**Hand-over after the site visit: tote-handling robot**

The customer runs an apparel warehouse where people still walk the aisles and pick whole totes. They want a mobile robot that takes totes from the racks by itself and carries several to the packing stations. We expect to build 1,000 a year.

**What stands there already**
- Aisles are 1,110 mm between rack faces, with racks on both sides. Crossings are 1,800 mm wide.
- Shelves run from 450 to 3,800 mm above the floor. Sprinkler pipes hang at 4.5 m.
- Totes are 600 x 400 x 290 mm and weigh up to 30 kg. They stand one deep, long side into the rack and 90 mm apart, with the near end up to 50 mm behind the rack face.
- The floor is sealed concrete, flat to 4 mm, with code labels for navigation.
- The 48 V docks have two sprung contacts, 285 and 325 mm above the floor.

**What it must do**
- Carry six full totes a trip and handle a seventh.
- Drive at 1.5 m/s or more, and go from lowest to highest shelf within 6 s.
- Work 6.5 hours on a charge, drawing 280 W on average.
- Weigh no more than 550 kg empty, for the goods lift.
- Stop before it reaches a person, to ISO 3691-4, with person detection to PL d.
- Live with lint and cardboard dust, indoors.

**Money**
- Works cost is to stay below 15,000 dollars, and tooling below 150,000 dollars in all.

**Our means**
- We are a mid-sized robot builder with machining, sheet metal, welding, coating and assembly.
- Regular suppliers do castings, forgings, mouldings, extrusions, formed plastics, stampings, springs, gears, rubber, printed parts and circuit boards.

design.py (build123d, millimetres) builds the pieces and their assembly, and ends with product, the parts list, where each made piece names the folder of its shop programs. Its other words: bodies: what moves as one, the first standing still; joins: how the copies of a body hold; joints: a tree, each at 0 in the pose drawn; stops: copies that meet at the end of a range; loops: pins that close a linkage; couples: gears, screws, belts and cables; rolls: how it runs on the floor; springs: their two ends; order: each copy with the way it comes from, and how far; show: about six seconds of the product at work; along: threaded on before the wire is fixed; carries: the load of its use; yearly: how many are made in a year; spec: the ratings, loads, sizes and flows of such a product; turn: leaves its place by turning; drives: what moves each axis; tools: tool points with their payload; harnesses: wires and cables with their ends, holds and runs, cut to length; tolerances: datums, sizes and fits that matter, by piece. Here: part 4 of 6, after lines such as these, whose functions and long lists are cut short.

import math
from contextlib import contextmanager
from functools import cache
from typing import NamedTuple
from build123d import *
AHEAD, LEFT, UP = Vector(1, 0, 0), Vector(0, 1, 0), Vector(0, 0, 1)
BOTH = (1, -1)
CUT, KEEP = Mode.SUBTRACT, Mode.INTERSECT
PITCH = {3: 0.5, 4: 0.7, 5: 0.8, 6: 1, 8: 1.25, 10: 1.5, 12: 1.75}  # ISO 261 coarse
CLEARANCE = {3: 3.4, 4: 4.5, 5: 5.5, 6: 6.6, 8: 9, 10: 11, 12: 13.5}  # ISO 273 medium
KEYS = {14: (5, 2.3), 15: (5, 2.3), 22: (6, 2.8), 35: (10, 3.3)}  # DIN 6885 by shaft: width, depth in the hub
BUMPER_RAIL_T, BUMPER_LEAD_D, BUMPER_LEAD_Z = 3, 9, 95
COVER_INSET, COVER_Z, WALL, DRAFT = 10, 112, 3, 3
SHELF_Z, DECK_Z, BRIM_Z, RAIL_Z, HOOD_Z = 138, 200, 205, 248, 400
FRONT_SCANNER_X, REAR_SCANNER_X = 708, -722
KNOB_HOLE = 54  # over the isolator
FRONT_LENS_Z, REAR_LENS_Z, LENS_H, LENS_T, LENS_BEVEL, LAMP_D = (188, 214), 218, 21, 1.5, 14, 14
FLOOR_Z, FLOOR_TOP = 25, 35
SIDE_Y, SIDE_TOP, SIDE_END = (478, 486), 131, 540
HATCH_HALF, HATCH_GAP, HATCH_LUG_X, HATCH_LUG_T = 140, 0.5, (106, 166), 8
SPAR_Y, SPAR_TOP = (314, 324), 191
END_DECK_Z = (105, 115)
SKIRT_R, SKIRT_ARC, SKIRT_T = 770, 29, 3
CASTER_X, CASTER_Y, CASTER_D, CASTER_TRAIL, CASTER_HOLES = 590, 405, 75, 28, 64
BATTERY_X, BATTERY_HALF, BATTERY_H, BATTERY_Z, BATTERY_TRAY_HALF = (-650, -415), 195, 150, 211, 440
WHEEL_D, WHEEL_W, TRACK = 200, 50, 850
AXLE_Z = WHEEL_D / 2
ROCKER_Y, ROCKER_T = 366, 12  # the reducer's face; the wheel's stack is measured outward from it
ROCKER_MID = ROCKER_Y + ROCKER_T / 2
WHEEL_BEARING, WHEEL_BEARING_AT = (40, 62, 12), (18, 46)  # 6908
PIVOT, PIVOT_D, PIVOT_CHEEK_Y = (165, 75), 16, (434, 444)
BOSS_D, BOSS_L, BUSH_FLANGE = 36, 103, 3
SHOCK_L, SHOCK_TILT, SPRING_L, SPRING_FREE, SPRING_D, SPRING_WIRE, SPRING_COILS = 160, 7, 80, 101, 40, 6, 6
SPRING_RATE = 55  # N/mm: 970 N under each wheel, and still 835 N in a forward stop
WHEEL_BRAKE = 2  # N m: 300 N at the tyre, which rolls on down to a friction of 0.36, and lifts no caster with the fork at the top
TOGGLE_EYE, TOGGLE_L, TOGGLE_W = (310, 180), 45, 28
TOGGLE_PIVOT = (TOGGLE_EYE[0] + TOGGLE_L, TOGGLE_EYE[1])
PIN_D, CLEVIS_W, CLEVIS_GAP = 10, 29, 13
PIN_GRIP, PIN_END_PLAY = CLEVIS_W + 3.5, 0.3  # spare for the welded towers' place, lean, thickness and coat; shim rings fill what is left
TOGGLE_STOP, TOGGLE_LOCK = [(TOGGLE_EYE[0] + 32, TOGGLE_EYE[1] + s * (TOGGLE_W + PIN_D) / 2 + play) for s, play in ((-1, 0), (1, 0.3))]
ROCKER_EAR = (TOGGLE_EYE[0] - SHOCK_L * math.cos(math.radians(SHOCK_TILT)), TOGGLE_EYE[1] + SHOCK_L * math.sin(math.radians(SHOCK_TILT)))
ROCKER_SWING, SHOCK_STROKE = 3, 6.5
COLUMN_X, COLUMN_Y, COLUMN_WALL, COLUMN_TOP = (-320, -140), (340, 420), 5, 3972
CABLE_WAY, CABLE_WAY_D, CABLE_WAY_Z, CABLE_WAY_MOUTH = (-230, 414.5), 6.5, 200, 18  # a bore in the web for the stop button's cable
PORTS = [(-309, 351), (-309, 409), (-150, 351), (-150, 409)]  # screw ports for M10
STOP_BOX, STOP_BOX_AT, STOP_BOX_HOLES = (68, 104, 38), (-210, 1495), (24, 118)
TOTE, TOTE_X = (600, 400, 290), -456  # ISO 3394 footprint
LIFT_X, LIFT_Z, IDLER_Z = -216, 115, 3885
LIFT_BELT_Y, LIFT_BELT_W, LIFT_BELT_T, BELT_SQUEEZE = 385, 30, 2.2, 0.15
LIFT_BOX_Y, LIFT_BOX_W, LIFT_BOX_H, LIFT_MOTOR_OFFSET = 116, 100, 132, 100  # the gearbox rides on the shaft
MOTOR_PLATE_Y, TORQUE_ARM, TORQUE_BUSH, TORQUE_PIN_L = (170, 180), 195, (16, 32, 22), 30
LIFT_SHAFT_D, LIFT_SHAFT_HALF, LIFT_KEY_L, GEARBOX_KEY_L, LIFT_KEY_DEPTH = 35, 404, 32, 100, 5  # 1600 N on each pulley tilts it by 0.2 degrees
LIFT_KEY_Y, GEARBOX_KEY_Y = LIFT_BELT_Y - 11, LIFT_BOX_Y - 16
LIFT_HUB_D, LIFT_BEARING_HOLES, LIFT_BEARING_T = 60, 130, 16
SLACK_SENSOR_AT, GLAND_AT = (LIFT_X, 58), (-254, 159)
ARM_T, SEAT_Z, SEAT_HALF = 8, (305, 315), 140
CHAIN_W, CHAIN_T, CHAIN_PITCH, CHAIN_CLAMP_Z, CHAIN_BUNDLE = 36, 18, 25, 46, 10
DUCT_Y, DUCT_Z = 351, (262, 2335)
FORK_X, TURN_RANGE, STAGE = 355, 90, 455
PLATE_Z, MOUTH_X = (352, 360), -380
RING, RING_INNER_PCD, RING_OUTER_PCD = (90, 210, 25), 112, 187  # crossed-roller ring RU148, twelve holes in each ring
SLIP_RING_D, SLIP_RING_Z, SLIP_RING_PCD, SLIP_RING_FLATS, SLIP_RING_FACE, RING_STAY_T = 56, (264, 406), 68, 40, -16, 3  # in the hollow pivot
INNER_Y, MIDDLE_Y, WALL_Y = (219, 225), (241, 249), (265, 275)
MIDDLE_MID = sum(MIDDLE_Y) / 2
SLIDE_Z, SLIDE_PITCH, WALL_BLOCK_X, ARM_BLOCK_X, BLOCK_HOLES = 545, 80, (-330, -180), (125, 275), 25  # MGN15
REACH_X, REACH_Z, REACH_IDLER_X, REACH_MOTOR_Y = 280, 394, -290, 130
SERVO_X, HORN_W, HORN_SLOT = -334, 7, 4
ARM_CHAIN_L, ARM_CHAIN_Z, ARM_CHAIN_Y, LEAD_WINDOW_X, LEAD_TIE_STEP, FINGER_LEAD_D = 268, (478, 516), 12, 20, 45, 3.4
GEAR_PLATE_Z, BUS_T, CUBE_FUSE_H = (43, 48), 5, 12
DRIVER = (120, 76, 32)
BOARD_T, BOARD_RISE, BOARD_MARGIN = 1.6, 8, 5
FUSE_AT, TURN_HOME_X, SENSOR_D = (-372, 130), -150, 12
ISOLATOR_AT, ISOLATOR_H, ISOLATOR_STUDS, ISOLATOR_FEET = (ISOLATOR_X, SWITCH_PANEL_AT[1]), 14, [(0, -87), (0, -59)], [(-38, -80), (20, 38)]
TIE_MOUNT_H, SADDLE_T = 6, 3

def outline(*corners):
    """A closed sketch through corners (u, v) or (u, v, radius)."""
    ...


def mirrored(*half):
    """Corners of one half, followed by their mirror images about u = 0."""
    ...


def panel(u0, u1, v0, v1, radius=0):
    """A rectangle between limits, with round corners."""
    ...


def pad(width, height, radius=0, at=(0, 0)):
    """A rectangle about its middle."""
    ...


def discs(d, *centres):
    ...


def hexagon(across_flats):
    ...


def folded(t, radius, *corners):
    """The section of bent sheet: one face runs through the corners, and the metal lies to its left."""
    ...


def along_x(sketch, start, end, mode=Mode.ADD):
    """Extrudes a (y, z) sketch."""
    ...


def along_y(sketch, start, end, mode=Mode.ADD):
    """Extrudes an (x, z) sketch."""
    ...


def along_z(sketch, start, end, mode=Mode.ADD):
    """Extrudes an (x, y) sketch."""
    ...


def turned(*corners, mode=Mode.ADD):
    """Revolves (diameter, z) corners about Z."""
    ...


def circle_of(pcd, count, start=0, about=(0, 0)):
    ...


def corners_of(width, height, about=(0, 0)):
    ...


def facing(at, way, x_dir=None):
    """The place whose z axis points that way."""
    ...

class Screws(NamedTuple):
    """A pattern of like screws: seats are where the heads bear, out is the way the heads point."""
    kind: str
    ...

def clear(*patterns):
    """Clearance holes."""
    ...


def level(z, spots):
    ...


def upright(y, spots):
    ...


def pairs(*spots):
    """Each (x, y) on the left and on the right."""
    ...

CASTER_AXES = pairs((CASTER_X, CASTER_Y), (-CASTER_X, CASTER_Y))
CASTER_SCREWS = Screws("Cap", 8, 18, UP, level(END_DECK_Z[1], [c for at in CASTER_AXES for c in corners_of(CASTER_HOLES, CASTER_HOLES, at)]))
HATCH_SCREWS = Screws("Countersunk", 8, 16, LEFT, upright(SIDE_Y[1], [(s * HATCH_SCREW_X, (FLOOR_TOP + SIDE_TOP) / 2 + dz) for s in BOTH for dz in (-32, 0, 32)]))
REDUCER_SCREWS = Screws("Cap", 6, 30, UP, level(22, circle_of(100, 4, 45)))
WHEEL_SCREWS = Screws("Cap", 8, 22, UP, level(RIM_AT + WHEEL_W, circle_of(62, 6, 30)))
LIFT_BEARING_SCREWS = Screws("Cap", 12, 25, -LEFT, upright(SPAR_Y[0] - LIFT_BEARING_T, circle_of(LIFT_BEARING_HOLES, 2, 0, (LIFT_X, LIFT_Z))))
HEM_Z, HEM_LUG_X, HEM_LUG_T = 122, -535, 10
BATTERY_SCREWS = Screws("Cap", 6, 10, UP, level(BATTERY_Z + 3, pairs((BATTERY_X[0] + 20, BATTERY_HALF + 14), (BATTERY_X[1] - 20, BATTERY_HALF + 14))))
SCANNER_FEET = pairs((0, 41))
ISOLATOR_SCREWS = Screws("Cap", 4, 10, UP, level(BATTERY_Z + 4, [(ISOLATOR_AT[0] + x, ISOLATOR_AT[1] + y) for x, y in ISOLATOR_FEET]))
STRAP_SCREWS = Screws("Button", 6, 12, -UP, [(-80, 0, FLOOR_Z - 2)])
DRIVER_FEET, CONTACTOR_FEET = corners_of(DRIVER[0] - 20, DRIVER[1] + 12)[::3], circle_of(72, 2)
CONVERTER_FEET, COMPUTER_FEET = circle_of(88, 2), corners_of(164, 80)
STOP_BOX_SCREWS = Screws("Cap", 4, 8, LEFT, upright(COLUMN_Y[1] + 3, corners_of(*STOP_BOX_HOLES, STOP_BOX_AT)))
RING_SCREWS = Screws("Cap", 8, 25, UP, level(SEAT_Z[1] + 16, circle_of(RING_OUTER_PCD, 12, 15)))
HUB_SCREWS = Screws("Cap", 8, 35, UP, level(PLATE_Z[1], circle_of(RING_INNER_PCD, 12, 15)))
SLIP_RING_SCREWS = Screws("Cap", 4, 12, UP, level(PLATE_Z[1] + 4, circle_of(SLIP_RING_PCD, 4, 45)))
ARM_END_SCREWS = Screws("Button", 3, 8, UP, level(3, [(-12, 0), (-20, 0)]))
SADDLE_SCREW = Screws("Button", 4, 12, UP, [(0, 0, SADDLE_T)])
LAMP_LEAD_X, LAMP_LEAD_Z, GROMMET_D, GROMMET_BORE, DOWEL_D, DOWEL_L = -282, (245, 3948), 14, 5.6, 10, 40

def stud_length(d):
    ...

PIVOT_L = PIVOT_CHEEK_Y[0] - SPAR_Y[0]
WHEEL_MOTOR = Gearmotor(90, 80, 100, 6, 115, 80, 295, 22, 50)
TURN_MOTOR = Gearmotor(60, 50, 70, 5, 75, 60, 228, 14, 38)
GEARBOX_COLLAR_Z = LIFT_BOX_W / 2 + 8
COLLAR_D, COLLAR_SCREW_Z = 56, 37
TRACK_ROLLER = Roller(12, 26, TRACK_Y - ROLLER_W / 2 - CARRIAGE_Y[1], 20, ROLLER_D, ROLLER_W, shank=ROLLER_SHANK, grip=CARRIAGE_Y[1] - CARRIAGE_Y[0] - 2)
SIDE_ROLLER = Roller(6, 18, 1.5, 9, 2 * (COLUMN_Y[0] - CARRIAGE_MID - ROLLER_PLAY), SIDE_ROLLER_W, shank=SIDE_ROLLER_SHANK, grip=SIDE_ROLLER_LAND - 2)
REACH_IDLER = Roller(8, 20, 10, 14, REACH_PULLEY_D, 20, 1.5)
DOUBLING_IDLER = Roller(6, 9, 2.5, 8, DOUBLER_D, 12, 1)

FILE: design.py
def make_arm_chain_end():
    """z from the plate that it is screwed to; the chain's last link snaps onto its cheek, toward +x."""
    middle = MIDDLE_MID - ARM_CHAIN_Y - INNER_Y[1]
    with BuildPart() as part:
        along_z(panel(-24, 0, -5, 5, 2), 0, 3)
        along_y(panel(-5, 17, 0, middle + 6.2), -5, 5)
        along_y(panel(5, 17, middle - 5.1, middle + 7), -5, 5, CUT)
        along_x(discs(FINGER_LEAD_D - 1, (0, middle)), -5, 5, CUT)  # grips the four wires
        clear(ARM_END_SCREWS)
    return part.part


def make_cable_saddle():
    """A screwed tie mount; the bundle lies along x."""
    with BuildPart() as part:
        along_z(pad(22, 16, 2), 0, SADDLE_T)
        for s in BOTH:
            along_z(panel(s * 4.5, s * 11, -4, 4), SADDLE_T, TIE_MOUNT_H)
            along_y(panel(s * 5.7, s * 9.8, SADDLE_T, SADDLE_T + 1.6), -5, 5, CUT)
        clear(SADDLE_SCREW)
    return part.part


def make_cable_gland():
    with BuildPart() as part:
        turned((0, -8), (SENSOR_D, -8), (SENSOR_D, 0), (13, 0), (13, 15, 3), (0, 15))
        along_z(hexagon(14), 0, 9)
        along_z(discs(CABLE_D[4]), -8, 15, CUT)
    return part.part


def make_tie_mount():
    """The bundle lies along x."""
    with BuildPart() as part:
        along_z(pad(20, 20, 2), 0, 2)
        along_z(pad(12, 8), 2, TIE_MOUNT_H)
        along_y(panel(-3, 3, 2, 4.4), -5, 5, CUT)
    return part.part


def make_grommet():
    with BuildPart() as part:
        turned((GROMMET_BORE, 2), (18, 2), (18, 0), (GROMMET_D, 0), (GROMMET_D, -COLUMN_WALL), (16, -COLUMN_WALL), (GROMMET_D, -COLUMN_WALL - 2), (GROMMET_BORE, -COLUMN_WALL - 2))
    return part.part


def make_skirt_grommet():
    hole = BUMPER_LEAD_D + 3
    with BuildPart() as part:
        turned((BUMPER_LEAD_D, 1.5), (17, 1.5), (17, 0.1), (hole, 0.1), (hole, -SKIRT_T), (14, -SKIRT_T), (hole, -SKIRT_T - 1.5), (BUMPER_LEAD_D, -SKIRT_T - 1.5))
    return part.part


def make_earthing_strap():
    x = STRAP_SCREWS.seats[0][0]
    with BuildPart() as part:
        along_y(folded(2, 6, (x + 12, FLOOR_Z), (x - 14, FLOOR_Z), (x - 44, 2), (x - 64, 2)), -12, 12)
        clear(STRAP_SCREWS)
    return part.part


def make_cable_duct():
    with BuildPart() as part:
        along_z(panel(0, 16, -10, 10, 1.5), 0, DUCT_Z[1] - DUCT_Z[0])
        along_z(panel(1, 15, -9, 9), 0, DUCT_Z[1] - DUCT_Z[0], CUT)
    return part.part


# ================================================================ Bought electric units
BATTERY_SOCKETS = {"load": (BATTERY_X[1] + 6, 20, 250), "bus": (BATTERY_X[1] + 6, -150, 250), "charge": (BATTERY_X[0] - 6, 150, 305)}


def make_battery():
    x0, x1 = BATTERY_X
    with BuildPart() as part:
        along_z(panel(x0, x1, -BATTERY_HALF, BATTERY_HALF, 6), BATTERY_Z, BATTERY_Z + BATTERY_H)
        along_z(panel(x0 + 6, x1 - 6, -BATTERY_HALF - 26, BATTERY_HALF + 26, 5), BATTERY_Z, BATTERY_Z + 3)
        for name, (x, y, z) in BATTERY_SOCKETS.items():
            along_x(pad(*((62, 32) if name == "load" else (42, 22)), 3, (y, z)), (x0 + x1) / 2, x)
        for s in BOTH:
            along_y(folded(4, 4, (x0 + 65, BATTERY_Z), (x0 + 65, BATTERY_Z + BATTERY_H + 20), (x1 - 65, BATTERY_Z + BATTERY_H + 20), (x1 - 65, BATTERY_Z)), s * 120, s * 140)
        clear(BATTERY_SCREWS)
    return part.part


def footed(width, depth, height, feet, radius=4):
    """A case on lugs for M4."""
    along_z(pad(width, depth, radius), 0, height)
    for x, y in feet:
        along_z(pad(16, 16, 3, (x - math.copysign(2, x) * (abs(x) > width / 2), y - math.copysign(2, y) * (abs(y) > depth / 2))), 0, 4)
    along_z(discs(CLEARANCE[4], *feet), 0, 4, CUT)


def fins(x0, x1, half, top):
    with Locations(((x0 + x1) / 2, 0, top)), GridLocations(1, 8, 1, int(half / 4)):
        Box(x1 - x0, 4, 10, mode=CUT)


DRIVER_SOCKETS = {"motor": (-DRIVER[0] / 2 - 2, 16, 18), "encoder": (-DRIVER[0] / 2 - 2, -22, 18), "supply": (DRIVER[0] / 2 + 2, 18, 18), "bus": (DRIVER[0] / 2 + 2, -20, 18)}


def driver_case(power_width):
    with BuildPart() as part:
        footed(*DRIVER, DRIVER_FEET)
        fins(-50, 50, 32, DRIVER[2])
        for name, (x, y, z) in DRIVER_SOCKETS.items():
            along_x(pad(power_width if name in ("motor", "supply") else 22, 14, 1, (y, z)), 0, x)
    return part.part


def make_servo_driver():
    return driver_case(22)


def make_lift_driver():
    return driver_case(32)


COMPUTER_PORTS = {"left aerial": (-77, 38, 22), "right aerial": (-77, 22, 22), "network": (-77, -2, 22), "camera": (-77, -28, 22), "link": (77, 0, 22)}


def make_main_computer():
    with BuildPart() as part:
        footed(150, 104, 46, COMPUTER_FEET)
        fins(-75, 75, 48, 46)
        for name, (x, y, z) in COMPUTER_PORTS.items():
            along_x(discs(8, (y, z)) if "aerial" in name else pad(18, 15, 1, (y, z)), 0, x)
    return part.part


CONVERTER_SOCKETS = {"in": (28, 0, 34), "out": (-28, 0, 34)}


def make_converter():
    with BuildPart() as part:
        footed(74, 74, 32, CONVERTER_FEET)
        fins(-18, 18, 32, 32)
        for x, y, z in CONVERTER_SOCKETS.values():
            along_z(pad(12, 14, 1, (x, y)), 0, z)
    return part.part


def studs(spots, z):
    """M6 terminals with their nuts, and room for the lugs."""
    along_z(discs(6, *spots), z, z + 12)
    for spot in spots:
        along_z(Pos(spot) * hexagon(10), z + 3, z + 8)


CONTACTOR_H, STUD_STEP, FUSE_H, FUSE_STEP = 58, 14, 26, 30
TAP_STUD = (CONTACTOR_H + 8, CONTACTOR_H + 32)  # the battery's stud runs on past its nut, for the converter's fuse


def make_contactor():
    with BuildPart() as part:
        footed(56, 56, CONTACTOR_H, CONTACTOR_FEET, 20)
        studs(circle_of(2 * STUD_STEP, 2), CONTACTOR_H)
        along_z(discs(6, (STUD_STEP, 0)), *TAP_STUD)
    return part.part


def make_fuse_holder():
    with BuildPart() as part:
        footed(28, 86, FUSE_H, circle_of(100, 2, 90))
        along_z(pad(14, 26, 2), FUSE_H, FUSE_H + 8)
        studs(circle_of(2 * FUSE_STEP, 2, 90), FUSE_H)
    return part.part


def make_wheel_fuse():
    """Stands on the bus bar. The lug lies on it, and its insulating bush keeps the screw off the lug."""
    with BuildPart() as part:
        along_z(pad(20, 20, 3), 0, CUBE_FUSE_H)
        turned((0, CUBE_FUSE_H), (8, CUBE_FUSE_H), (8, CUBE_FUSE_H + 1.2), (14, CUBE_FUSE_H + 1.2), (14, CUBE_FUSE_H + 3), (0, CUBE_FUSE_H + 3))
        along_z(discs(6.4), 0, CUBE_FUSE_H + 3, CUT)
    return part.part


def make_lift_fuse():
    return make_wheel_fuse()


def make_branch_fuse():
    return make_wheel_fuse()


SLIP_RING_SOCKETS = {"power": (9, -8), "network": (9, 8), "bus": (-10, 0)}
SLIP_RING_HEADS = {"stator": SLIP_RING_Z[0] + 16, "rotor": SLIP_RING_Z[1] - 18}


def make_slip_ring_rotor():
    """The flanged housing, which turns with the fork; its sockets lie in a flat on its head."""
    z0, z1, top = SEAT_Z[0] + 3, PLATE_Z[1], SLIP_RING_Z[1]
    with BuildPart() as part:
        turned((30.04, z0), (SLIP_RING_D, z0), (SLIP_RING_D, z1), (78, z1), (78, z1 + 4), (SLIP_RING_D, z1 + 4), (SLIP_RING_D, top, 2), (0, top),
               (0, z1), (36.04, z1), (36.04, z0 + 8), (30.04, z0 + 8))
        along_z(panel(-SLIP_RING_D, SLIP_RING_FACE, -SLIP_RING_D, SLIP_RING_D), z1 + 10, top, CUT)
        clear(SLIP_RING_SCREWS)
    return part.part


def make_slip_ring_stator():
    low, z0, z1 = SLIP_RING_Z[0], SEAT_Z[0] + 3, PLATE_Z[1]
    with BuildPart() as part:
        turned((0, low), (50, low, 2), (50, z0 - 0.5), (30, z0 - 0.5), (30, z0 + 8.02), (36, z0 + 8.02), (36, z1 - 0.02), (0, z1 - 0.02))
        along_z(panel(-SLIP_RING_D, SLIP_RING_FACE, -SLIP_RING_D, SLIP_RING_D), low, low + 33, CUT)
        for s in BOTH:
            along_z(panel(-SLIP_RING_D, SLIP_RING_D, s * SLIP_RING_FLATS / 2, s * SLIP_RING_D), low + 35, z0, CUT)
    return part.part


def make_laser_scanner():
    with BuildPart() as part:
        along_z(pad(64, 64, 10), 0, 36)
        along_z(pad(22, 96, 6), 0, 4)
        turned((0, 36), (62, 36), (52, 76), (0, 76))
        along_z(panel(-32, -18, -22, 22, 4), 36, 76)
        along_z(pad(64, 62, 16), 76, 86)
        along_z(discs(CLEARANCE[5], *SCANNER_FEET), 0, 4, CUT)
    return part.part


def make_floor_camera():
    with BuildPart() as part:
        footed(68, 68, 44, circle_of(84, 2), 8)
        turned((0, 0), (54, 0), (44, 22), (20, 22), (20, 12), (0, 12), mode=CUT)  # ring light round the lens
    return part.part


def make_fork_camera():
    with BuildPart() as part:
        footed(30, 90, 44, pairs((0, 52)))
        along_x(discs(18, (0, 26), (-28, 26), (28, 26)), -15, -12, CUT)
    return part.part


def barrel_sensor():
    with BuildPart() as part:
        turned((0, -11), (SENSOR_D, -11), (SENSOR_D, 14), (7, 16), (0, 16))
        along_z(hexagon(17), 0, 4)
    return part.part


def make_home_sensor():
    return barrel_sensor()


def make_limit_sensor():
    return barrel_sensor()


def make_slow_down_sensor():
    return barrel_sensor()


def make_slack_sensor():
    return barrel_sensor()


def make_tote_sensor():
    return barrel_sensor()


SWITCH_DEPTH = 30


def make_stop_button():
    with BuildPart() as part:
        turned((0, -SWITCH_DEPTH), (22, -SWITCH_DEPTH), (22, 0), (30, 0), (30, 8), (22, 8), (22, 14), (40, 14), (40, 30, 6), (0, 30))
    return part.part


def make_reset_button():
    with BuildPart() as part:
        turned((0, -SWITCH_DEPTH), (22, -SWITCH_DEPTH), (22, 0), (28, 0), (26, 5), (19, 5), (19, 7), (0, 7))
    return part.part


def make_key_switch():
    with BuildPart() as part:
        turned((0, -SWITCH_DEPTH), (22, -SWITCH_DEPTH), (22, 0), (28, 0), (26, 10), (0, 10))
        along_x(outline(*mirrored((4, 10), (4, 18), (11, 22, 3), (11, 40, 6))), -1, 1)
    return part.part


def make_isolator():
    """Stands on the battery tray; its knob lies in a cup just under the hood's hole."""
    top = RAIL_Z - WALL - BATTERY_Z - 2
    with BuildPart() as part:
        along_z(panel(-31, 31, -101, 31, 6), 0, ISOLATOR_H)
        for foot in ISOLATOR_FEET:
            along_z(pad(18, 16, 3, foot) - discs(CLEARANCE[ISOLATOR_SCREWS.d], foot), 0, 4)
        along_z(discs(KNOB_HOLE + 6) - discs(KNOB_HOLE), ISOLATOR_H, top)
        along_z(pad(42, 10, 4), ISOLATOR_H, top)
        studs(ISOLATOR_STUDS, ISOLATOR_H)
    return part.part


def make_stop_box():
    width, height, depth = STOP_BOX
    with BuildPart() as part:
        along_z(pad(width, height, 6), 0, depth)
        fillet(part.edges().group_by(Axis.Z)[-1], 3)
        along_z(pad(width - 6, 70, 4), 3, depth - 6, CUT)
        along_z(pad(44, height + 28, 4) - discs(CLEARANCE[STOP_BOX_SCREWS.d], *corners_of(*STOP_BOX_HOLES)), 0, 3)  # fixing lugs
        along_z(discs(9, *corners_of(50, 86)) - discs(7, *corners_of(50, 86)), depth - 3, depth, CUT)  # the lid's screws
        along_z(discs(22), 3, depth, CUT)
        along_z(discs(CABLE_WAY_MOUTH - 1, (CABLE_WAY[0] - STOP_BOX_AT[0], 0)) & panel(-width, width, -3, 3), -9, 0)  # rear cable entry
    return part.part


def lamp(*noses):
    """z from the cover's outer face."""
    with BuildPart() as part:
        along_z(discs(LAMP_D - 0.1, *noses), -6, -0.6)
        along_z(pad(22, 12 + 2 * max(y for _, y in noses), 5), -18, -4)
    return part.part


def make_front_lamp():
    return lamp(*pairs((0, (FRONT_LENS_Z[1] - FRONT_LENS_Z[0]) / 2)))


def make_rear_lamp():
    return lamp((0, 0))


def make_head_lamp():
    with BuildPart() as part:
        along_z(pad(150, 60, 12), -12, 0)
        along_z(pad(144, 54, 20), -105, -12)
        along_z(discs(4, *circle_of(60, 2)), -9, 0, CUT)
    return part.part


def make_aerial():
    with BuildPart() as part:
        turned((0, 6), (6, 6), (6, 0), (24, 0), (24, -16), (0, -16))
        along_x(discs(13, (0, -8)), -60, 0)
        along_x(discs(9, (0, -8)), -185, -60)
    return part.part


def make_tote():
    length, width, height = TOTE
    rim = height - 42
    with BuildPart() as part:
        along_z(pad(length - 6, width - 6, 10), 0, rim)
        along_z(pad(length, width, 12), rim, height)
        along_z(pad(length - 32, width - 32, 4), 4, height, CUT)
        for s in BOTH:
            with Locations((0, s * width / 2, 136)), Locations(Plane.XZ), GridLocations(132, 112, 4, 2):
                Box(126, 84, 24, mode=CUT)  # the folding sides' fields
            with Locations((s * length / 2, 0, 132)):
                Box(20, 280, 200, mode=CUT)
                with GridLocations(1, 330, 1, 2), Locations(*[(0, 0, z) for z in range(-80, 81, 40)]):
                    Box(20, 14, 28, mode=CUT)
            along_x(outline(*mirrored((70, rim - 1), (55, rim + 18))), s * (length / 2 - 9), s * length, CUT)  # grip
    return part.part


def make_finger_servo():
    """z from its lugs toward the output, y along the case."""
    with BuildPart() as part:
        along_z(pad(20, 40, 2, (0, 10)), -28, 10)
        along_z(pad(19, 55, 2, (0, 10)), -2.5, 0)
        along_z(discs(CLEARANCE[3], *corners_of(10, 49, (0, 10))), -3, 0, CUT)
        along_z(discs(6), 0, 10, CUT)
    return part.part


def make_finger_servo_shaft():
    with BuildPart() as part:
        along_z(discs(5.94), 0, 15.5)
        along_z(pad(HORN_W, 17, 2), 11, 15.5)  # the horn, screwed onto the spline
    return part.part


def make_slewing_inner_ring():
    with BuildPart() as part:
        turned((RING[0], 0.5), (148, 0.5), (148, 7.5), (158, 12.5), (148, 17.5), (148, RING[2]), (RING[0], RING[2]))
        along_z(discs(8, *[seat[:2] for seat in HUB_SCREWS.seats]), 0, RING[2], CUT)
    return part.part


def make_slewing_outer_ring():
    with BuildPart() as part:
        turned((149, 0), (RING[1], 0), (RING[1], RING[2]), (149, RING[2]), (149, 17.03), (158.06, 12.5), (149, 7.97))
        with Locations(*level(RING[2], [seat[:2] for seat in RING_SCREWS.seats])):
            CounterBoreHole(4.5, 7, 9)
    return part.part


# ================================================================ Bill of materials
def slug(name):
    return name.lower().replace(" ", "_")


def made(material, finish, *names, **words):
    return {name: {"folder": slug(name), "material": material, "finish": finish, **words} for name in names}


def bought(what, finish, grams, *threads, material="steel", **words):
    return {"bought": what, "finish": finish, "material": material, "grams": grams, **({"threads": list(threads)} if threads else {}), **words}


def thread(male, d, z0, z1, at=(0, 0), pitch=None):
    return {"male": male, "d": d, "pitch": pitch or PITCH[d], "from": [*at, z0], "to": [*at, z1]}


def hub_thread(d, outside, inside, z):
    return {"male": False, "d": d, "pitch": PITCH[d], "from": [outside, 0, z], "to": [inside, 0, z]}


def gearmotor(name, what, m, grams):
    return {f"{name} gearmotor": bought(what, "black paint", grams, *[thread(False, m.screw, 0, -14, at) for at in m.holes()]),
            f"{name} gearmotor shaft": bought(what, "steel", grams // 30)}


def roller(name, what, r, finish, material, stud_grams, grams):
    return {f"{name} stud": bought(what, "steel", stud_grams, thread(True, r.thread, -r.grip, -r.length)), name: bought(what, finish, grams, material=material)}


def bearing(name, what, grams):
    return {f"{name} inner ring": bought(what, "steel", grams // 3), f"{name} outer ring": bought(what, "steel", grams - grams // 3)}


WHITE, GREY, ORANGE, BLACK = "#ecede8 plastic", "#c9cac6 paint", "#e8490f plastic", "#1c1d1f paint"
S235, SHEET_ALUMINIUM, PLATE_ALUMINIUM, STAINLESS = "mild steel S235", "aluminium 5052-H32", "aluminium 6061-T6", "stainless steel 304"
CASTER = "twin-wheel swivel castor 75 mm, polyurethane, 300 kg"
SHOCK = f"coil-over shock absorber {SHOCK_L} mm with clevis ends, stroke 13 mm, spring {SPRING_RATE} N/mm, free length {SPRING_FREE} mm"
SERVO = "geared bus servo 24 V, 3 N m, with magnetic encoder and a steel horn on its splined shaft"
REACH_DRIVE = "servo gearmotor 48 V 400 W 1.27 N m 3000 rpm, multi-turn absolute encoder, right-angle hollow-shaft gearbox 10:1"
LIFT_DRIVE = ("servo gearmotor 48 V 1800 W 4.8 N m 3500 rpm, multi-turn absolute encoder, brake 8 N m, "
              "sealed oil-filled parallel-shaft gearbox 15:1 with case-hardened helical gears and a hollow shaft")
LIFT_BEARING = f"oval flange bearing unit ISO 3228, bore {LIFT_SHAFT_D}, holes 14 at {LIFT_BEARING_HOLES}, with locking collar"
LIFT_KEYWAY = LIFT_SHAFT_D / 2 + KEYS[LIFT_SHAFT_D][1]
SLIP_RING = "flanged slip ring 56 mm, 60 V, with sockets: 2 x 20 A, 6 x 3 A and gigabit Ethernet, gold contacts"
BALL_RAIL, PANEL_THREAD, SENSOR_THREAD = "miniature profile rail of the MGN15 size, with long wiped blocks MR15ML", thread(True, 22, 0, -SWITCH_DEPTH, pitch=1), thread(True, SENSOR_D, 0, -11, pitch=1)

PIECES = {
    **made(S235, BLACK, "Floor plate", "Front side plate", "Rear side plate", "Wheel hatch", "Hatch lug", "Hem lug", "Spar", "End bulkhead", "Mid bulkhead", "End deck", "Skirt",
           "Bumper rail", "Motor plate", "Pivot cheek", "Toggle tower", "Rocker", "Rocker boss"),
    **made(S235, "zinc steel", "Deck bar", "Toggle", "Charging bracket", "Idler yoke", "Tension bar", "Clamp plate", "Shoe plate", "Back stay", "Idler slider", "Limit bracket",
           "Slip ring stay"),
    **made("stainless spring steel 301", "stainless steel", "Lower track strip", "Upper track strip"),
    **made("steel DC01", BLACK, "Nip guard"),
    **made(S235, GREY, "Mast foot", "Foot plate", "Nut strip", "Tie lug", "Mast tie", "Joint plate", "Carriage plate", "Carriage tube", "Carriage arm", "Carriage deck",
           "Left chain bracket", "Right chain bracket"),
    **made("steel DC01", "#ecede8 paint", "Deck lid", "Mast apron"),
    **made(SHEET_ALUMINIUM, GREY, "Head cover", "Chain guide"),
    **made(SHEET_ALUMINIUM, "aluminium", "Battery tray", "Electronics plate", "Tray bearer"),
    **made("steel C45", "blackened steel", "Bearing housing", "Axle", "Lift shaft", "Reach shaft", "Idler axle", "Clevis pin", "Finger spindle"),
    **made("aluminium A356", "dark grey paint", "Wheel rim"),
    **made("TPU", "#7a2226 plastic", "Tyre"),
    **made("aluminium 6063-T6", GREY, "Left lower column", "Right lower column", "Left upper column", "Right upper column"),
    **made("aluminium 6063-T6", "aluminium", "Cross beam"),
    **made(PLATE_ALUMINIUM, "aluminium", "Splice bar", "Head plate", "Clamp block", "Turn pulley", "Turn hub", "Belt block", "Fork base", "Fork wall", "Belt shoe",
           "Anchor pad", "Anchor clamp", "Left finger block", "Right finger block"),
    **made(PLATE_ALUMINIUM, BLACK, "Middle plate", "Left arm", "Right arm"),
    **made(STAINLESS, "stainless steel", "Tray", "Left tray bracket", "Right tray bracket", "Fork floor", "Push bar", "Finger", "Foot shim"),
    **made("PA6", "#d8d8d2 plastic", "Tray corner"),
    **made("ABS", WHITE, "Front cover", "Rear apron", "Hood", "Left side cover", "Right side cover"),
    **made("ABS", ORANGE, "Left shroud", "Right shroud", "Back cover"),
    **made("ABS", "black plastic", "Side panel", "Button panel", "Isolator panel", "Rail pad"),
    **made("PETG", "#d3d5d0 plastic", "Head cap"),
    **made("PETG", "#d9d2a4 plastic", "Left lower lens", "Left upper lens", "Right lower lens", "Right upper lens", "Left rear lens", "Right rear lens"),
    **made("PA6-GF30 V0", "black plastic", "Charging block"),
    **made("brass C360", "brass", "Charging bar"),
    **made("copper", "copper", "Bus bar"),
    **made("FR4", "green plastic", "Safety board", "Fork board"),
    **made("steel C45", "blackened steel", "Bearing spacer"),
    **gearmotor("Wheel", f"servo gearmotor 48 V 750 W 2.4 N m 3000 rpm, encoder, stopping brake {WHEEL_BRAKE} N m for 3 kJ a stop, planetary gearbox 15:1", WHEEL_MOTOR, 7000),
    "Lift gearmotor": bought(LIFT_DRIVE, "black paint", 15500),
    "Lift gearmotor shaft": bought(LIFT_DRIVE, "steel", 1050, hub_thread(6, LIFT_HUB_D / 2, LIFT_KEYWAY, GEARBOX_COLLAR_Z)),
    "Torque bush": bought("rubber torque-arm bush 16 x 32 x 22", "black rubber", 30, material="rubber"),
    "Torque pin": bought(f"shoulder screw ISO 7379 16 x {TORQUE_PIN_L}, M12, thread lock", "blackened steel", 100, thread(True, 12, -TORQUE_PIN_L, -TORQUE_PIN_L - 18)),
    **gearmotor("Turn", "servo gearmotor 48 V 400 W 1.27 N m 3000 rpm, absolute encoder, brake 1.5 N m, planetary gearbox 10:1", TURN_MOTOR, 2700),
    "Reach gearmotor": bought(REACH_DRIVE, "black paint", 2900, *[thread(False, 5, PLATE_Z[1] - REACH_Z, PLATE_Z[1] - REACH_Z + 12, at) for at in corners_of(46, 46)]),
    "Reach gearmotor shaft": bought(REACH_DRIVE, "steel", 170),
    "Finger servo": bought(SERVO, "black plastic", 60, material="aluminium"),
    "Finger servo shaft": bought(SERVO, "steel", 4),
    "Caster plate": bought(CASTER, "zinc steel", 600, *[thread(False, 8, END_DECK_Z[0], END_DECK_Z[0] - 8, at) for at in corners_of(CASTER_HOLES, CASTER_HOLES)]),
    "Caster fork": bought(CASTER, "blackened steel", 600),
    "Caster wheel": bought(CASTER, "#8e1f28 plastic", 700, material="polyurethane"),
    "Shock barrel": bought(SHOCK, "blackened steel", 330),
    "Shock rod": bought(SHOCK, "chrome", 220),
    "Wheel spring": bought(SHOCK, "#c0281e paint", 190, material="spring steel"),
    **bearing("Wheel bearing", "sealed ball bearing 6908-2RS/C3, 40 x 62 x 12", 110),
    **bearing("Reach bearing", "flanged ball bearing F6902-2RS, 15 x 28 x 7", 18),
    "Idler bearing inner ring": {"bought": "BEARING 6002"},
    "Idler bearing outer ring": {"bought": "BEARING 6002"},
    "Flange bearing housing": bought(LIFT_BEARING, "#2f5d4a paint", 850, material="cast iron"),
    "Flange bearing insert": bought(LIFT_BEARING, "steel", 400, hub_thread(6, COLLAR_D / 2, LIFT_SHAFT_D / 2, COLLAR_SCREW_Z)),
    "Slewing inner ring": bought("sealed crossed roller bearing RU148X, 90 x 210 x 25", "steel", 2000, *[thread(False, 8, RING[2], 0.5, s[:2]) for s in HUB_SCREWS.seats]),
    "Slewing outer ring": bought("sealed crossed roller bearing RU148X, 90 x 210 x 25", "steel", 2900),
    **roller("Track roller", "sealed, hardened and crowned track roller bearing 40 x 12 on a stud M12, 1 mm eccentric", TRACK_ROLLER, "steel", "steel", 85, 85),
    **roller("Side roller", "polymer track roller bearing 20 x 11 on a stud M6, 0.75 mm eccentric", SIDE_ROLLER, "#e6e0c8 plastic", "PA6", 11, 6),
    **roller("Reach idler", "flanged toothed idler HTD 24-5M-15 with ball bearings on a stud M8", REACH_IDLER, "aluminium", "aluminium", 44, 55),
    **roller("Doubling idler", "flanged toothed idler HTD 22-3M-09 with ball bearings on a stud M6", DOUBLING_IDLER, "aluminium", "aluminium", 8, 10),
    "Ball rail": bought(BALL_RAIL, "steel", 715),
    "Rail block": bought(BALL_RAIL, "steel", 92, *[thread(False, 3, 16, 10.5, at) for at in corners_of(BLOCK_HOLES, BLOCK_HOLES)]),
    "Lift pulley": bought(f"timing pulley HTD 32-8M-30, bore {LIFT_SHAFT_D} keyed", "blackened steel", 1100, hub_thread(5, LIFT_HUB_D / 2, LIFT_KEYWAY, 22.5)),
    "Lift idler": bought("flanged toothed idler pulley HTD 32-8M-30, with seats for two bearings 6002", "aluminium", 380, material="aluminium"),
    "Turn pinion": bought("timing pulley HTD 32-5M-15, bore 14 keyed", "aluminium", 110, hub_thread(5, 17, 9.3, 15), material="aluminium"),
    "Reach pulley": bought("timing pulley HTD 24-5M-15, bore 15 keyed", "aluminium", 65, hub_thread(5, 16, 9.8, 15), material="aluminium"),
    "Lift belt": bought("open steel-cord timing belt HTD 8M, 30 wide", "black rubber", 1500, material="rubber"),
    "Turn belt": bought("endless steel-cord timing belt HTD 1175-5M, 15 wide", "black rubber", 65, material="rubber"),
    "Reach belt": bought("steel-cord timing belt HTD 1260-5M, 15 wide", "black rubber", 70, material="rubber"),
    "Doubling belt": bought("steel-cord timing belt HTD 1365-3M, 9 wide", "black rubber", 30, material="rubber"),
    "Lift key": bought(f"parallel key DIN 6885 A 10 x 8 x {LIFT_KEY_L}", "steel", 19),
    "Gearbox key": bought(f"parallel key DIN 6885 A 10 x 8 x {GEARBOX_KEY_L}", "steel", 61),
    "Reach key": bought("parallel key DIN 6885 A 5 x 5 x 20", "steel", 4),
    "Rocker bush": bought("sintered bronze flanged bush 16 x 22 x 25", "bronze", 35, material="bronze"),
    "Finger bush": bought("wrapped bronze bush ISO 3547, 12 x 14 x 20", "bronze", 7, material="bronze"),
    "Pivot screw": bought("shoulder screw ISO 7379 16 x 120, M12, thread lock", "blackened steel", 240, thread(True, 12, -PIVOT_L, -PIVOT_L - 18)),
    "Circlip": bought("circlip DIN 471 40 x 1.75", "blackened steel", 6, material="spring steel", flexible=True),
    "Pin clip": {"bought": "DIN6799 8"},
    "Pin shims": bought(f"pack of shim rings DIN 988 10 x 16, up to 6 thick, picked to leave {PIN_END_PLAY} of end play", "steel", 3),
    "Axle clip": {"bought": "DIN6799 12"},
    "Dowel": {"bought": f"ISO2338 {DOWEL_D}x{DOWEL_L}"},
    "Corner screw": {"bought": "TAPPING 4.2x9.5"},
    "Foot sleeve": bought("steel spacer sleeve 9 x 14 x 75", "zinc steel", 53),
    "Cap sleeve": bought("nylon spacer sleeve 4.2 x 8 x 4", "#f0f0e8 plastic", 0.2, material="PA6"),
    "Shim ring": bought("shim ring 15 x 20 x 1", "steel", 1),
    "Finger washer": bought("large washer ISO 7093 M6", "zinc steel", 3),
    "Terminal washer": bought("large brass washer ISO 7093 M6", "brass", 3, material="brass"),
    "Idler nut": bought("serrated flange lock nut DIN 6923 M8", "zinc steel", 7, thread(False, 8, 0, 8)),
    "Track roller nut": bought("serrated flange lock nut DIN 6923 M12", "zinc steel", 21, thread(False, 12, 0, 12)),
    "Side roller nut": bought("serrated flange lock nut DIN 6923 M6", "zinc steel", 3, thread(False, 6, 0, 6)),
    "Tie nut": bought("serrated flange lock nut DIN 6923 M8", "zinc steel", 7, thread(False, 8, 0, 8)),
    "Fuse nut": bought("serrated flange lock nut DIN 6923 M6", "zinc steel", 3, thread(False, 6, 0, 6)),
    "Slot nut": bought("T-slot nut M6, slot 8", "zinc steel", 9, thread(False, 6, -0.6, -8)),
    "Panel nut": bought("panel nut M22 x 1", "black plastic", 2, thread(False, 22, 0, 4, pitch=1), material="PA6"),
    "Sensor nut": bought("sensor nut M12 x 1", "chrome", 4, thread(False, SENSOR_D, 0, 4, pitch=1), material="brass"),
    "Lift buffer": bought("hard buffer 30, 90 Shore A, stud M8", "black rubber", 45, thread(True, 8, 0, -10), material="rubber"),
    "Head buffer": bought("cellular polyurethane buffer 40 x 50, stud M8", "black rubber", 55, thread(True, 8, 0, -10), material="rubber"),
    "Turn buffer": bought("rubber buffer 20, stud M6", "black rubber", 10, thread(True, 6, 0, -8), material="rubber"),
    "Reach buffer": bought("urethane-sleeved steel stop pin 16, stud M8", "black rubber", 25, thread(True, 8, 0, -10), material="rubber"),
    "Chain end": bought("end bracket of the energy chain, with strain relief", "black plastic", 24, material="PA6"),
    "Energy chain": bought(f"energy chain {CHAIN_W} x {CHAIN_T}, pitch {CHAIN_PITCH}, radius 52", "#18191b plastic", 520, material="PA6"),
    **{f"{side} arm chain": bought("micro energy chain 10 x 9, radius 19, with end lug", "#18191b plastic", 13, material="PA6") for side in ("Left", "Right")},
    "Arm chain end": bought("end bracket of the micro energy chain, with strain relief", "black plastic", 3, material="PA6"),
    "Cable saddle": bought("screw-down cable tie saddle 22 x 16", "black plastic", 2, material="PA6"),
    "Cable gland": bought("cable gland M12 x 1", "chrome", 12, thread(True, SENSOR_D, 0, -8, pitch=1), material="brass"),
    "Tie mount": bought("self-adhesive cable tie mount 20 x 20", "black plastic", 1, material="PA6"),
    "Grommet": bought(f"grommet for a {GROMMET_D} mm hole", "black rubber", 2, material="rubber"),
    "Skirt grommet": bought(f"open grommet for a {BUMPER_LEAD_D + 3} mm hole", "black rubber", 1, material="rubber"),
    "Earthing strap": bought("conductive rubber earthing strap", "black rubber", 5, material="rubber"),
    "Cable duct": bought("self-adhesive cable duct 20 x 16", "#d8d8d2 plastic", 190, material="PVC"),
    "Bumper": bought("safety edge 24 V with two positively opening NC contact chains, self-adhesive", "#26272a rubber", 700, material="rubber"),
    "Battery": bought("LiFePO4 battery 48 V 50 Ah, 100 A, 200 A peak, with protection (BMS), thermistors and a switched charge port", "#34506e paint", 24000),
    "Servo driver": bought("servo driver 48 V 40 A, 80 A peak, CANopen, safe torque off, brake output", "dark grey paint", 450, material="aluminium"),
    "Lift driver": bought("servo driver 48 V 60 A, 120 A peak, screw terminals, CANopen, safe torque off, brake output", "dark grey paint", 520, material="aluminium"),
    "Main computer": bought("fanless computer 24 V 25 W with 5 GHz Wi-Fi, CAN and inertial sensor", "aluminium", 1100, material="aluminium"),
    "Converter": bought("DC-DC converter 48 V to 24 V 240 W", "aluminium", 300, material="aluminium"),
    "Contactor": bought("DC contactor 150 A with precharge, coil 24 V", "black plastic", 380, thread(True, 6, *TAP_STUD, (STUD_STEP, 0)), material="PBT"),
    "Fuse holder": bought("fuse holder with slow fuse 58 V 100 A", "black plastic", 90, material="PBT"),
    "Branch fuse": bought("stud-mounted fuse holder with insulating bush and blade fuse 58 V 15 A", "black plastic", 16, material="PBT"),
    "Slip ring rotor": bought(SLIP_RING, "aluminium", 330, material="aluminium"),
    "Slip ring stator": bought(SLIP_RING, "aluminium", 220, material="aluminium"),
    "Wheel fuse": bought("bolt-down terminal fuse 58 V 30 A with insulating bush", "black plastic", 16, material="ceramic"),
    "Lift fuse": bought("bolt-down terminal fuse 58 V 60 A with insulating bush", "black plastic", 16, material="ceramic"),
    "Isolator": bought("surface-mounted battery isolator switch 48 V 150 A", "black plastic", 220, material="PA6"),
    "Stop button": bought("emergency stop button 40 mm, two NC contacts, 24 V", "#c8201e plastic", 45, PANEL_THREAD, material="PA6"),
    "Reset button": bought("reset push button 24 V", "#5a62b0 plastic", 25, PANEL_THREAD, material="PA6"),
    "Key switch": bought("key switch 24 V", "chrome", 45, PANEL_THREAD, material="zinc"),
    "Stop box": bought("one-hole button enclosure with terminals", "#deded8 plastic", 120, thread(False, 22, STOP_BOX[2], STOP_BOX[2] - 6, pitch=1), material="PC"),
    "Laser scanner": bought("safety laser scanner PL d, 24 V 4 W, 180 degrees, 3 m protective field, two OSSDs, four field sets, RS-422 range data", "#161c24 plastic", 350, material="PC"),
    "Floor camera": bought("USB floor code camera with ring light 5 V 5 W", "black paint", 220, material="aluminium"),
    "Fork camera": bought("2D smart camera with lights 24 V 5 W", "dark grey paint", 190, material="aluminium"),
    "Home sensor": bought("inductive home switch M12, 24 V, range 8 mm", "chrome", 20, SENSOR_THREAD, material="brass"),
    "Limit sensor": bought("inductive limit switch M12, NC, 24 V, range 8 mm", "chrome", 20, SENSOR_THREAD, material="brass"),
    "Slow down sensor": bought("inductive slow-down switch M12, NC, 24 V, range 8 mm", "chrome", 20, SENSOR_THREAD, material="brass"),
    "Slack sensor": bought("photoelectric sensor M12, 24 V, background suppression at 70 mm", "chrome", 20, SENSOR_THREAD, material="brass"),
    "Tote sensor": bought("photoelectric sensor M12, 24 V", "chrome", 20, SENSOR_THREAD, material="brass"),
    "Front lamp": bought("twin amber LED lamp 24 V 1 W", "#f0c020 plastic", 15, material="PC"),
    "Rear lamp": bought("amber LED lamp 24 V 0.5 W", "#f0c020 plastic", 7, material="PC"),
    "Head lamp": bought("green LED beacon 24 V 3 W", "#35d070 plastic", 220, *[thread(False, 4, 0, -9, at) for at in circle_of(60, 2)], material="PC"),
    "Aerial": bought("5 GHz rod antenna with lead, stud M6", "black plastic", 40, thread(True, 6, 0, 6), material="ABS"),
    "Tote": bought("folding container 600 x 400 x 290", "#c5cac2 plastic", 2000, material="PP", prop=True),
}

# ================================================================ Places, bodies, joins and order of assembly
AT, BODIES, JOINS, JOINTS, ORDER, HOLDS, DRIVERS = {}, {"base": []}, [], [], [], {}, {}
BENCH = [ORDER]
HOME, TURNED_ROUND, FORK = Location(), Rot(0, 0, 180), Pos(FORK_X, 0, 0)


def place(piece, *places, body="base"):
    """Lists copies of a piece, and gives their names."""
    known = AT.setdefault(piece, [])
    names = [f"{piece}-{len(known) + k + 1}" for k in range(len(places))]
    known.extend(places)
    BODIES.setdefault(body, []).extend(names)
    return names


def step(names, way=UP, travel=60, **how):
    BENCH[-1].append({"put": names, **(how or {"from": list(way), "travel": travel})})


def put(piece, at=HOME, body="base", way=UP, travel=60, joins=(), **how):
    """One copy, fitted in a step of its own and joined to (copy, how) pairs."""
    name, = place(piece, at, body=body)
    step([name], way, travel, **how)
    JOINS.extend([name, other, kind] for other, kind in joins)
    return name


def welded(*others):
    return [(other, "weld") for other in others]


def outward(at):
    return at.z_axis.direction


def put_unit(parts, at, way=None, travel=60, **how):
    """The (piece, body) parts of one bought unit."""
    names = [place(piece, at, body=body)[0] for piece, body in parts]
    step(names, way or outward(at), travel, **how)
    return names


def screw_name(kind, d, length):
    return f"{kind} screw M{d}x{length}, nylon patch"


def fasten(screws, frame=HOME, body="base", **how):
    standard = {"Cap": "ISO4762", "Button": "ISO7380", "Countersunk": "ISO10642", "Set": "ISO4026"}[screws.kind]
    name = screw_name(*screws[:3])
    PIECES[name] = {"bought": f"{standard} M{screws.d}x{screws.length}"}
    places = [frame * at for at in screws.places()]
    step(place(name, *places, body=body), outward(places[0]), screws.length + 8, **how)


def set_screw(hub, shaft_d, z, body, d=5):
    """Bears on the key under a hub."""
    fasten(Screws("Set", d, 8, AHEAD, [(shaft_d / 2 + KEYS[shaft_d][1] - 0.3 + 8, 0, z)]), hub, body)


def spacers(d, length, places, body="base", kind="Spacer"):
    name = f"{kind} M{d}x{length}"
    finish, material = {"Spacer": ("zinc steel", "steel"), "Insulator": ("#b03020 plastic", "PA6-GF30"), "Terminal": ("brass", "brass")}[kind]
    PIECES[name] = bought(f"hexagon {kind.lower()} M{d}x{length}, male and female", finish, max(1, round(d * d * length / 60)),
                          thread(True, d, 0, -stud_length(d)), thread(False, d, length, max(1.5, length - 2.5 * d)), material=material)
    step(place(name, *places, body=body), outward(places[0]), 20)


def standing(z, spots, frame=HOME):
    return [frame * Pos(x, y, z) for x, y in spots]


@contextmanager
def group(name, way=UP, travel=60, **how):
    """What is built aside on a bench, and then fitted as one."""
    BENCH.append([])
    yield
    steps = BENCH.pop()
    BENCH[-1].append({"group": name, "steps": steps})
    step([f"@{name}"], way, travel, **how)


def joint(name, on, at, axis, kind="hinge", moves=None, **words):
    JOINTS.append({"name": name, "type": kind, "on": on, "moves": moves or name, "at": list(at), "axis": list(axis), **words})
    return moves or name


def put_roller(piece, at, on):
    name = joint(f"{piece.lower()} {len(AT.get(piece, [])) + 1}", on, at.position, outward(at))
    put_unit([(f"{piece} stud", on), (piece, name)], at, travel=20)
    return name


def put_bearing(piece, at, inner, outer, seat, way):
    rings = put_unit([(f"{piece} inner ring", inner), (f"{piece} outer ring", outer)], at, way, 30)
    JOINS.append([rings[1], seat, "press"])
    return rings[0]


def put_pin(spot, s, body):
    at = facing((spot[0], s * (ROCKER_MID + CLEVIS_W / 2), spot[1]), LEFT * s)
    pin = put("Clevis pin", at, body, LEFT * s, 40)
    put("Pin shims", at * Pos(0, 0, PIN_END_PLAY - PIN_GRIP), body, LEFT * -s, 10)
    put("Pin clip", at * Pos(0, 0, -PIN_GRIP - 1) * Rot(0, 0, 90 * s), body, UP, 14, [(pin, "snap")])


def put_switch(piece, at, grip):
    put(piece, at, travel=40)
    put("Panel nut", at * Pos(0, 0, -grip - 4), way=-UP, travel=40)


def tie(name, host, spot, normal, along, d, body="base", **how):
    """Sticks a mount on a face, and lists the cable tie that holds a bundle of diameter d on it."""
    mount = put("Tie mount", facing(spot, normal, along), body, normal, 12, [(host, "glue")], **how)
    HOLDS[name] = {"tie": mount, "at": list(Vector(spot) + normal * (TIE_MOUNT_H + d / 2 + 0.2)), "along": list(along)}


def saddle(name, spot, normal, along, d, body="base"):
    """Screws a mount down where a bundle is heavy or is worked by a joint."""
    at = facing(spot, normal, along)
    mount = put("Cable saddle", at, body, normal, 12)
    fasten(SADDLE_SCREW, at, body)
    HOLDS[name] = {"tie": mount, "at": list(Vector(spot) + normal * (TIE_MOUNT_H + d / 2 + 0.2)), "along": list(along)}


def put_arm_chain_end(name, x, y, normal, along, body):
    at = FORK * facing((x, y, ARM_CHAIN_Z[0]), normal, along)
    bracket = put("Arm chain end", at, body, normal, 20)
    fasten(ARM_END_SCREWS, at, body)
    HOLDS[name] = {"by": bracket, "at": list(at.position + normal * (MIDDLE_MID - ARM_CHAIN_Y - INNER_Y[1])), "along": list(along)}


def build_chassis():
    """On a stand 600 high, where it stays until the mast is screwed down."""
    floor = put("Floor plate")
    ends = (HOME, TURNED_ROUND)
    for s in BOTH:
        for dy in (-1, 1):
            put("Toggle tower", Pos(0, s * (ROCKER_MID + dy * (CLEVIS_W + CLEVIS_GAP) / 4), 0), joins=welded(floor))
    for piece, y in (("Spar", SPAR_Y), ("Pivot cheek", PIVOT_CHEEK_Y), ("Front side plate", SIDE_Y), ("Rear side plate", SIDE_Y)):
        for shift in (0, -sum(y)):
            put(piece, Pos(0, shift, 0), joins=welded(floor))
    put("Mid bulkhead", travel=170, joins=welded(floor, "Spar-1", "Spar-2"))
    put("Motor plate", joins=welded(floor))
    for at, which in zip(ends, ("Front", "Rear")):
        sides = [f"{which} side plate-{k}" for k in (1, 2)]
        for plate, s in zip(sides, BOTH):
            put("Hatch lug", Pos(0, s * (SIDE_Y[0] - HATCH_LUG_T / 2), 0) * at, travel=110, joins=welded(floor, plate))
        bulkhead = put("End bulkhead", at, travel=170, joins=welded(floor, "Spar-1", "Spar-2", *sides))
        skirt = put("Skirt", at, joins=welded(floor))
        deck = put("End deck", at, travel=100, joins=welded(bulkhead, skirt, "Spar-1", "Spar-2", *sides))
        put("Bumper rail", at, way=at.x_axis.direction, travel=320, joins=welded(deck, *sides))
    JOINS.append(["Motor plate-1", "End bulkhead-2", "weld"])
    for at in ends:
        put("Hem lug", Pos(HEM_LUG_X, 0, 0) * at, travel=30, joins=welded("End deck-2"))
    for k, (x, y) in enumerate(CASTER_AXES, 1):
        axle = facing((x - CASTER_TRAIL, y, CASTER_D / 2), LEFT)
        swivel = joint(f"caster swivel {k}", "base", (x, y, END_DECK_Z[0] - 18), UP)
        wheel = joint(f"caster wheel {k}", swivel, axle.position, LEFT)
        step(place("Caster plate", Pos(x, y)) + place("Caster fork", Pos(x, y), body=swivel) + place("Caster wheel", axle, body=wheel), -UP, 100)
    fasten(CASTER_SCREWS)
    for at in standing(FLOOR_Z, pairs(PORTS[0])):
        put("Dowel", at, joins=[(floor, "press")])
    put("Earthing strap", way=-UP)
    fasten(STRAP_SCREWS)


def shock_place(s):
    eye, ear = [Vector(x, s * ROCKER_MID, z) for x, z in (TOGGLE_EYE, ROCKER_EAR)]
    return facing(eye, ear - eye, LEFT)


def build_wheel(side, s):
    out, at, shock = LEFT * s, facing((0, s * ROCKER_Y, AXLE_Z), LEFT * s), shock_place(s)
    pivot = facing((PIVOT[0], s * (SPAR_Y[1] + PIVOT_CHEEK_Y[0]) / 2, PIVOT[1]), out)
    rocker = joint(f"{side} rocker", "base", pivot.position, LEFT, range=[-ROCKER_SWING, ROCKER_SWING])
    wheel = joint(f"{side} wheel", rocker, (0, s * TRACK / 2, AXLE_Z), LEFT)
    barrel = joint(f"{side} shock eye", "base", shock.position, LEFT, range=[-2, 2])
    rod = joint(f"{side} shock", barrel, shock.position, outward(shock), "slide", range=[-SHOCK_STROKE, SHOCK_STROKE])
    with group(f"{side} drive", UP, 200):
        plate = put("Rocker", Pos(0, s * ROCKER_MID, 0), rocker)
        boss = put("Rocker boss", pivot, rocker, out, 70, welded(plate))
        for end in (pivot, pivot * Rot(180, 0, 0)):
            put("Rocker bush", end * Pos(0, 0, BOSS_L / 2), rocker, outward(end), 30, [(boss, "press")])
        with group(f"{side} hub", out, 30):
            housing = put("Bearing housing", at, rocker)
            inboard = put_bearing("Wheel bearing", at * Pos(0, 0, WHEEL_BEARING_AT[0]), wheel, rocker, housing, -out)
            put("Bearing spacer", at, wheel, out, 40)
            outboard = put_bearing("Wheel bearing", at * Pos(0, 0, WHEEL_BEARING_AT[1]), wheel, rocker, housing, out)
            # A tube anvil backs the inboard inner ring, and through the spacer the outboard one, so the balls carry none of the press force
            axle = put("Axle", at, wheel, out, 60, [(inboard, "press"), (outboard, "press")])
            put("Circlip", at * Pos(0, 0, WHEEL_BEARING_AT[0] - 1.75), wheel, -out, 20, [(axle, "snap")])
        put_unit([("Wheel gearmotor", rocker), ("Wheel gearmotor shaft", wheel)], at, -out, 60)
        fasten(REDUCER_SCREWS, at, rocker)
        with group(f"{side} wheel", out, 60):
            rim = put("Wheel rim", at, wheel)
            put("Tyre", at, wheel, joins=[(rim, "overmould")], in_place="poured")
        fasten(WHEEL_SCREWS, at, wheel)
    put("Pivot screw", facing((PIVOT[0], s * SPAR_Y[0], PIVOT[1]), -out), way=-out, travel=150)
    put_pin(TOGGLE_STOP, s, "base")
    put("Toggle", Pos(TOGGLE_EYE[0] + TOGGLE_L / 2, s * ROCKER_MID, TOGGLE_EYE[1]))
    put_pin(TOGGLE_PIVOT, s, "base")
    step(place("Shock barrel", shock, body=barrel) + place("Shock rod", shock, body=rod) + place("Wheel spring", shock * Pos(0, 0, (SHOCK_L - SPRING_L) / 2), body=barrel))
    put_pin(ROCKER_EAR, s, rod)
    put_pin(TOGGLE_EYE, s, barrel)
    put_pin(TOGGLE_LOCK, s, "base")
    put("Wheel hatch", Rot(0, 0, 90 - 90 * s), way=out)
    fasten(HATCH_SCREWS.side(s))


def build_lift_drive():
    shaft, axis = joint("lift shaft", "base", (LIFT_X, LIFT_BOX_Y, LIFT_Z), -LEFT), Pos(LIFT_X, 0, LIFT_Z)
    seat_z, eye = LIFT_SHAFT_D / 2 - LIFT_KEY_DEPTH, LIFT_X - TORQUE_ARM
    for s in BOTH:
        # A slack belt drops from its pulley into the sensor's beam
        put("Slack sensor", facing(*upright(s * SPAR_Y[0], [SLACK_SENSOR_AT]), LEFT * -s), way=LEFT * -s, travel=30)
    with group("lift shaft", UP, 180):
        put("Lift shaft", axis, shaft)
        put("Gearbox key", axis * Pos(0, GEARBOX_KEY_Y, seat_z), shaft, UP, 12)
        hub = axis * facing((0, LIFT_BOX_Y, 0), -LEFT, UP)
        step(place("Lift gearmotor", axis * Pos(0, LIFT_BOX_Y, 0)) + place("Lift gearmotor shaft", hub, body=shaft), LEFT, LIFT_SHAFT_HALF)
        set_screw(hub, LIFT_SHAFT_D, GEARBOX_COLLAR_Z, shaft, 6)
        put("Torque bush", facing((eye, LIFT_BOX_Y + LIFT_BOX_W / 2, LIFT_Z), -LEFT), way=LEFT, travel=30, joins=[("Lift gearmotor-1", "press")])
        for s in BOTH:
            seat, hub = facing((LIFT_X, s * SPAR_Y[0], LIFT_Z), LEFT * -s), axis * facing((0, s * LIFT_BELT_Y, 0), LEFT * -s, UP)
            put_unit([("Flange bearing housing", "base"), ("Flange bearing insert", shaft)], seat, LEFT * s, 140)
            fasten(Screws("Set", 6, 8, AHEAD, [(LIFT_SHAFT_D / 2 + 8, 0, COLLAR_SCREW_Z)]), seat, shaft)
            put("Lift key", axis * Pos(0, s * LIFT_KEY_Y, seat_z), shaft, UP, 12)
            put("Lift pulley", hub, shaft, LEFT * s)
            set_screw(hub, LIFT_SHAFT_D, LIFT_BELT_W / 2 + 7.5, shaft)
    for s in BOTH:
        fasten(LIFT_BEARING_SCREWS.side(s))
        put("Cable gland", facing(*upright(s * SPAR_Y[0], [GLAND_AT]), LEFT * -s), way=LEFT * -s, travel=14)
    put("Torque pin", facing((eye, MOTOR_PLATE_Y[0] - TORQUE_PIN_L, LIFT_Z), -LEFT), way=-LEFT)


def put_board(piece, at, holes, body="base"):
    spacers(3, BOARD_RISE, standing(0, holes, at), body)
    put(piece, at * Pos(0, 0, BOARD_RISE), body)
    fasten(Screws("Button", 3, 6, UP, level(BOARD_RISE + BOARD_T, holes)), at, body)


FRONT_SCANNER, REAR_SCANNER = Pos(FRONT_SCANNER_X, 0, END_DECK_Z[1]), Pos(REAR_SCANNER_X, 0, END_DECK_Z[1]) * TURNED_ROUND
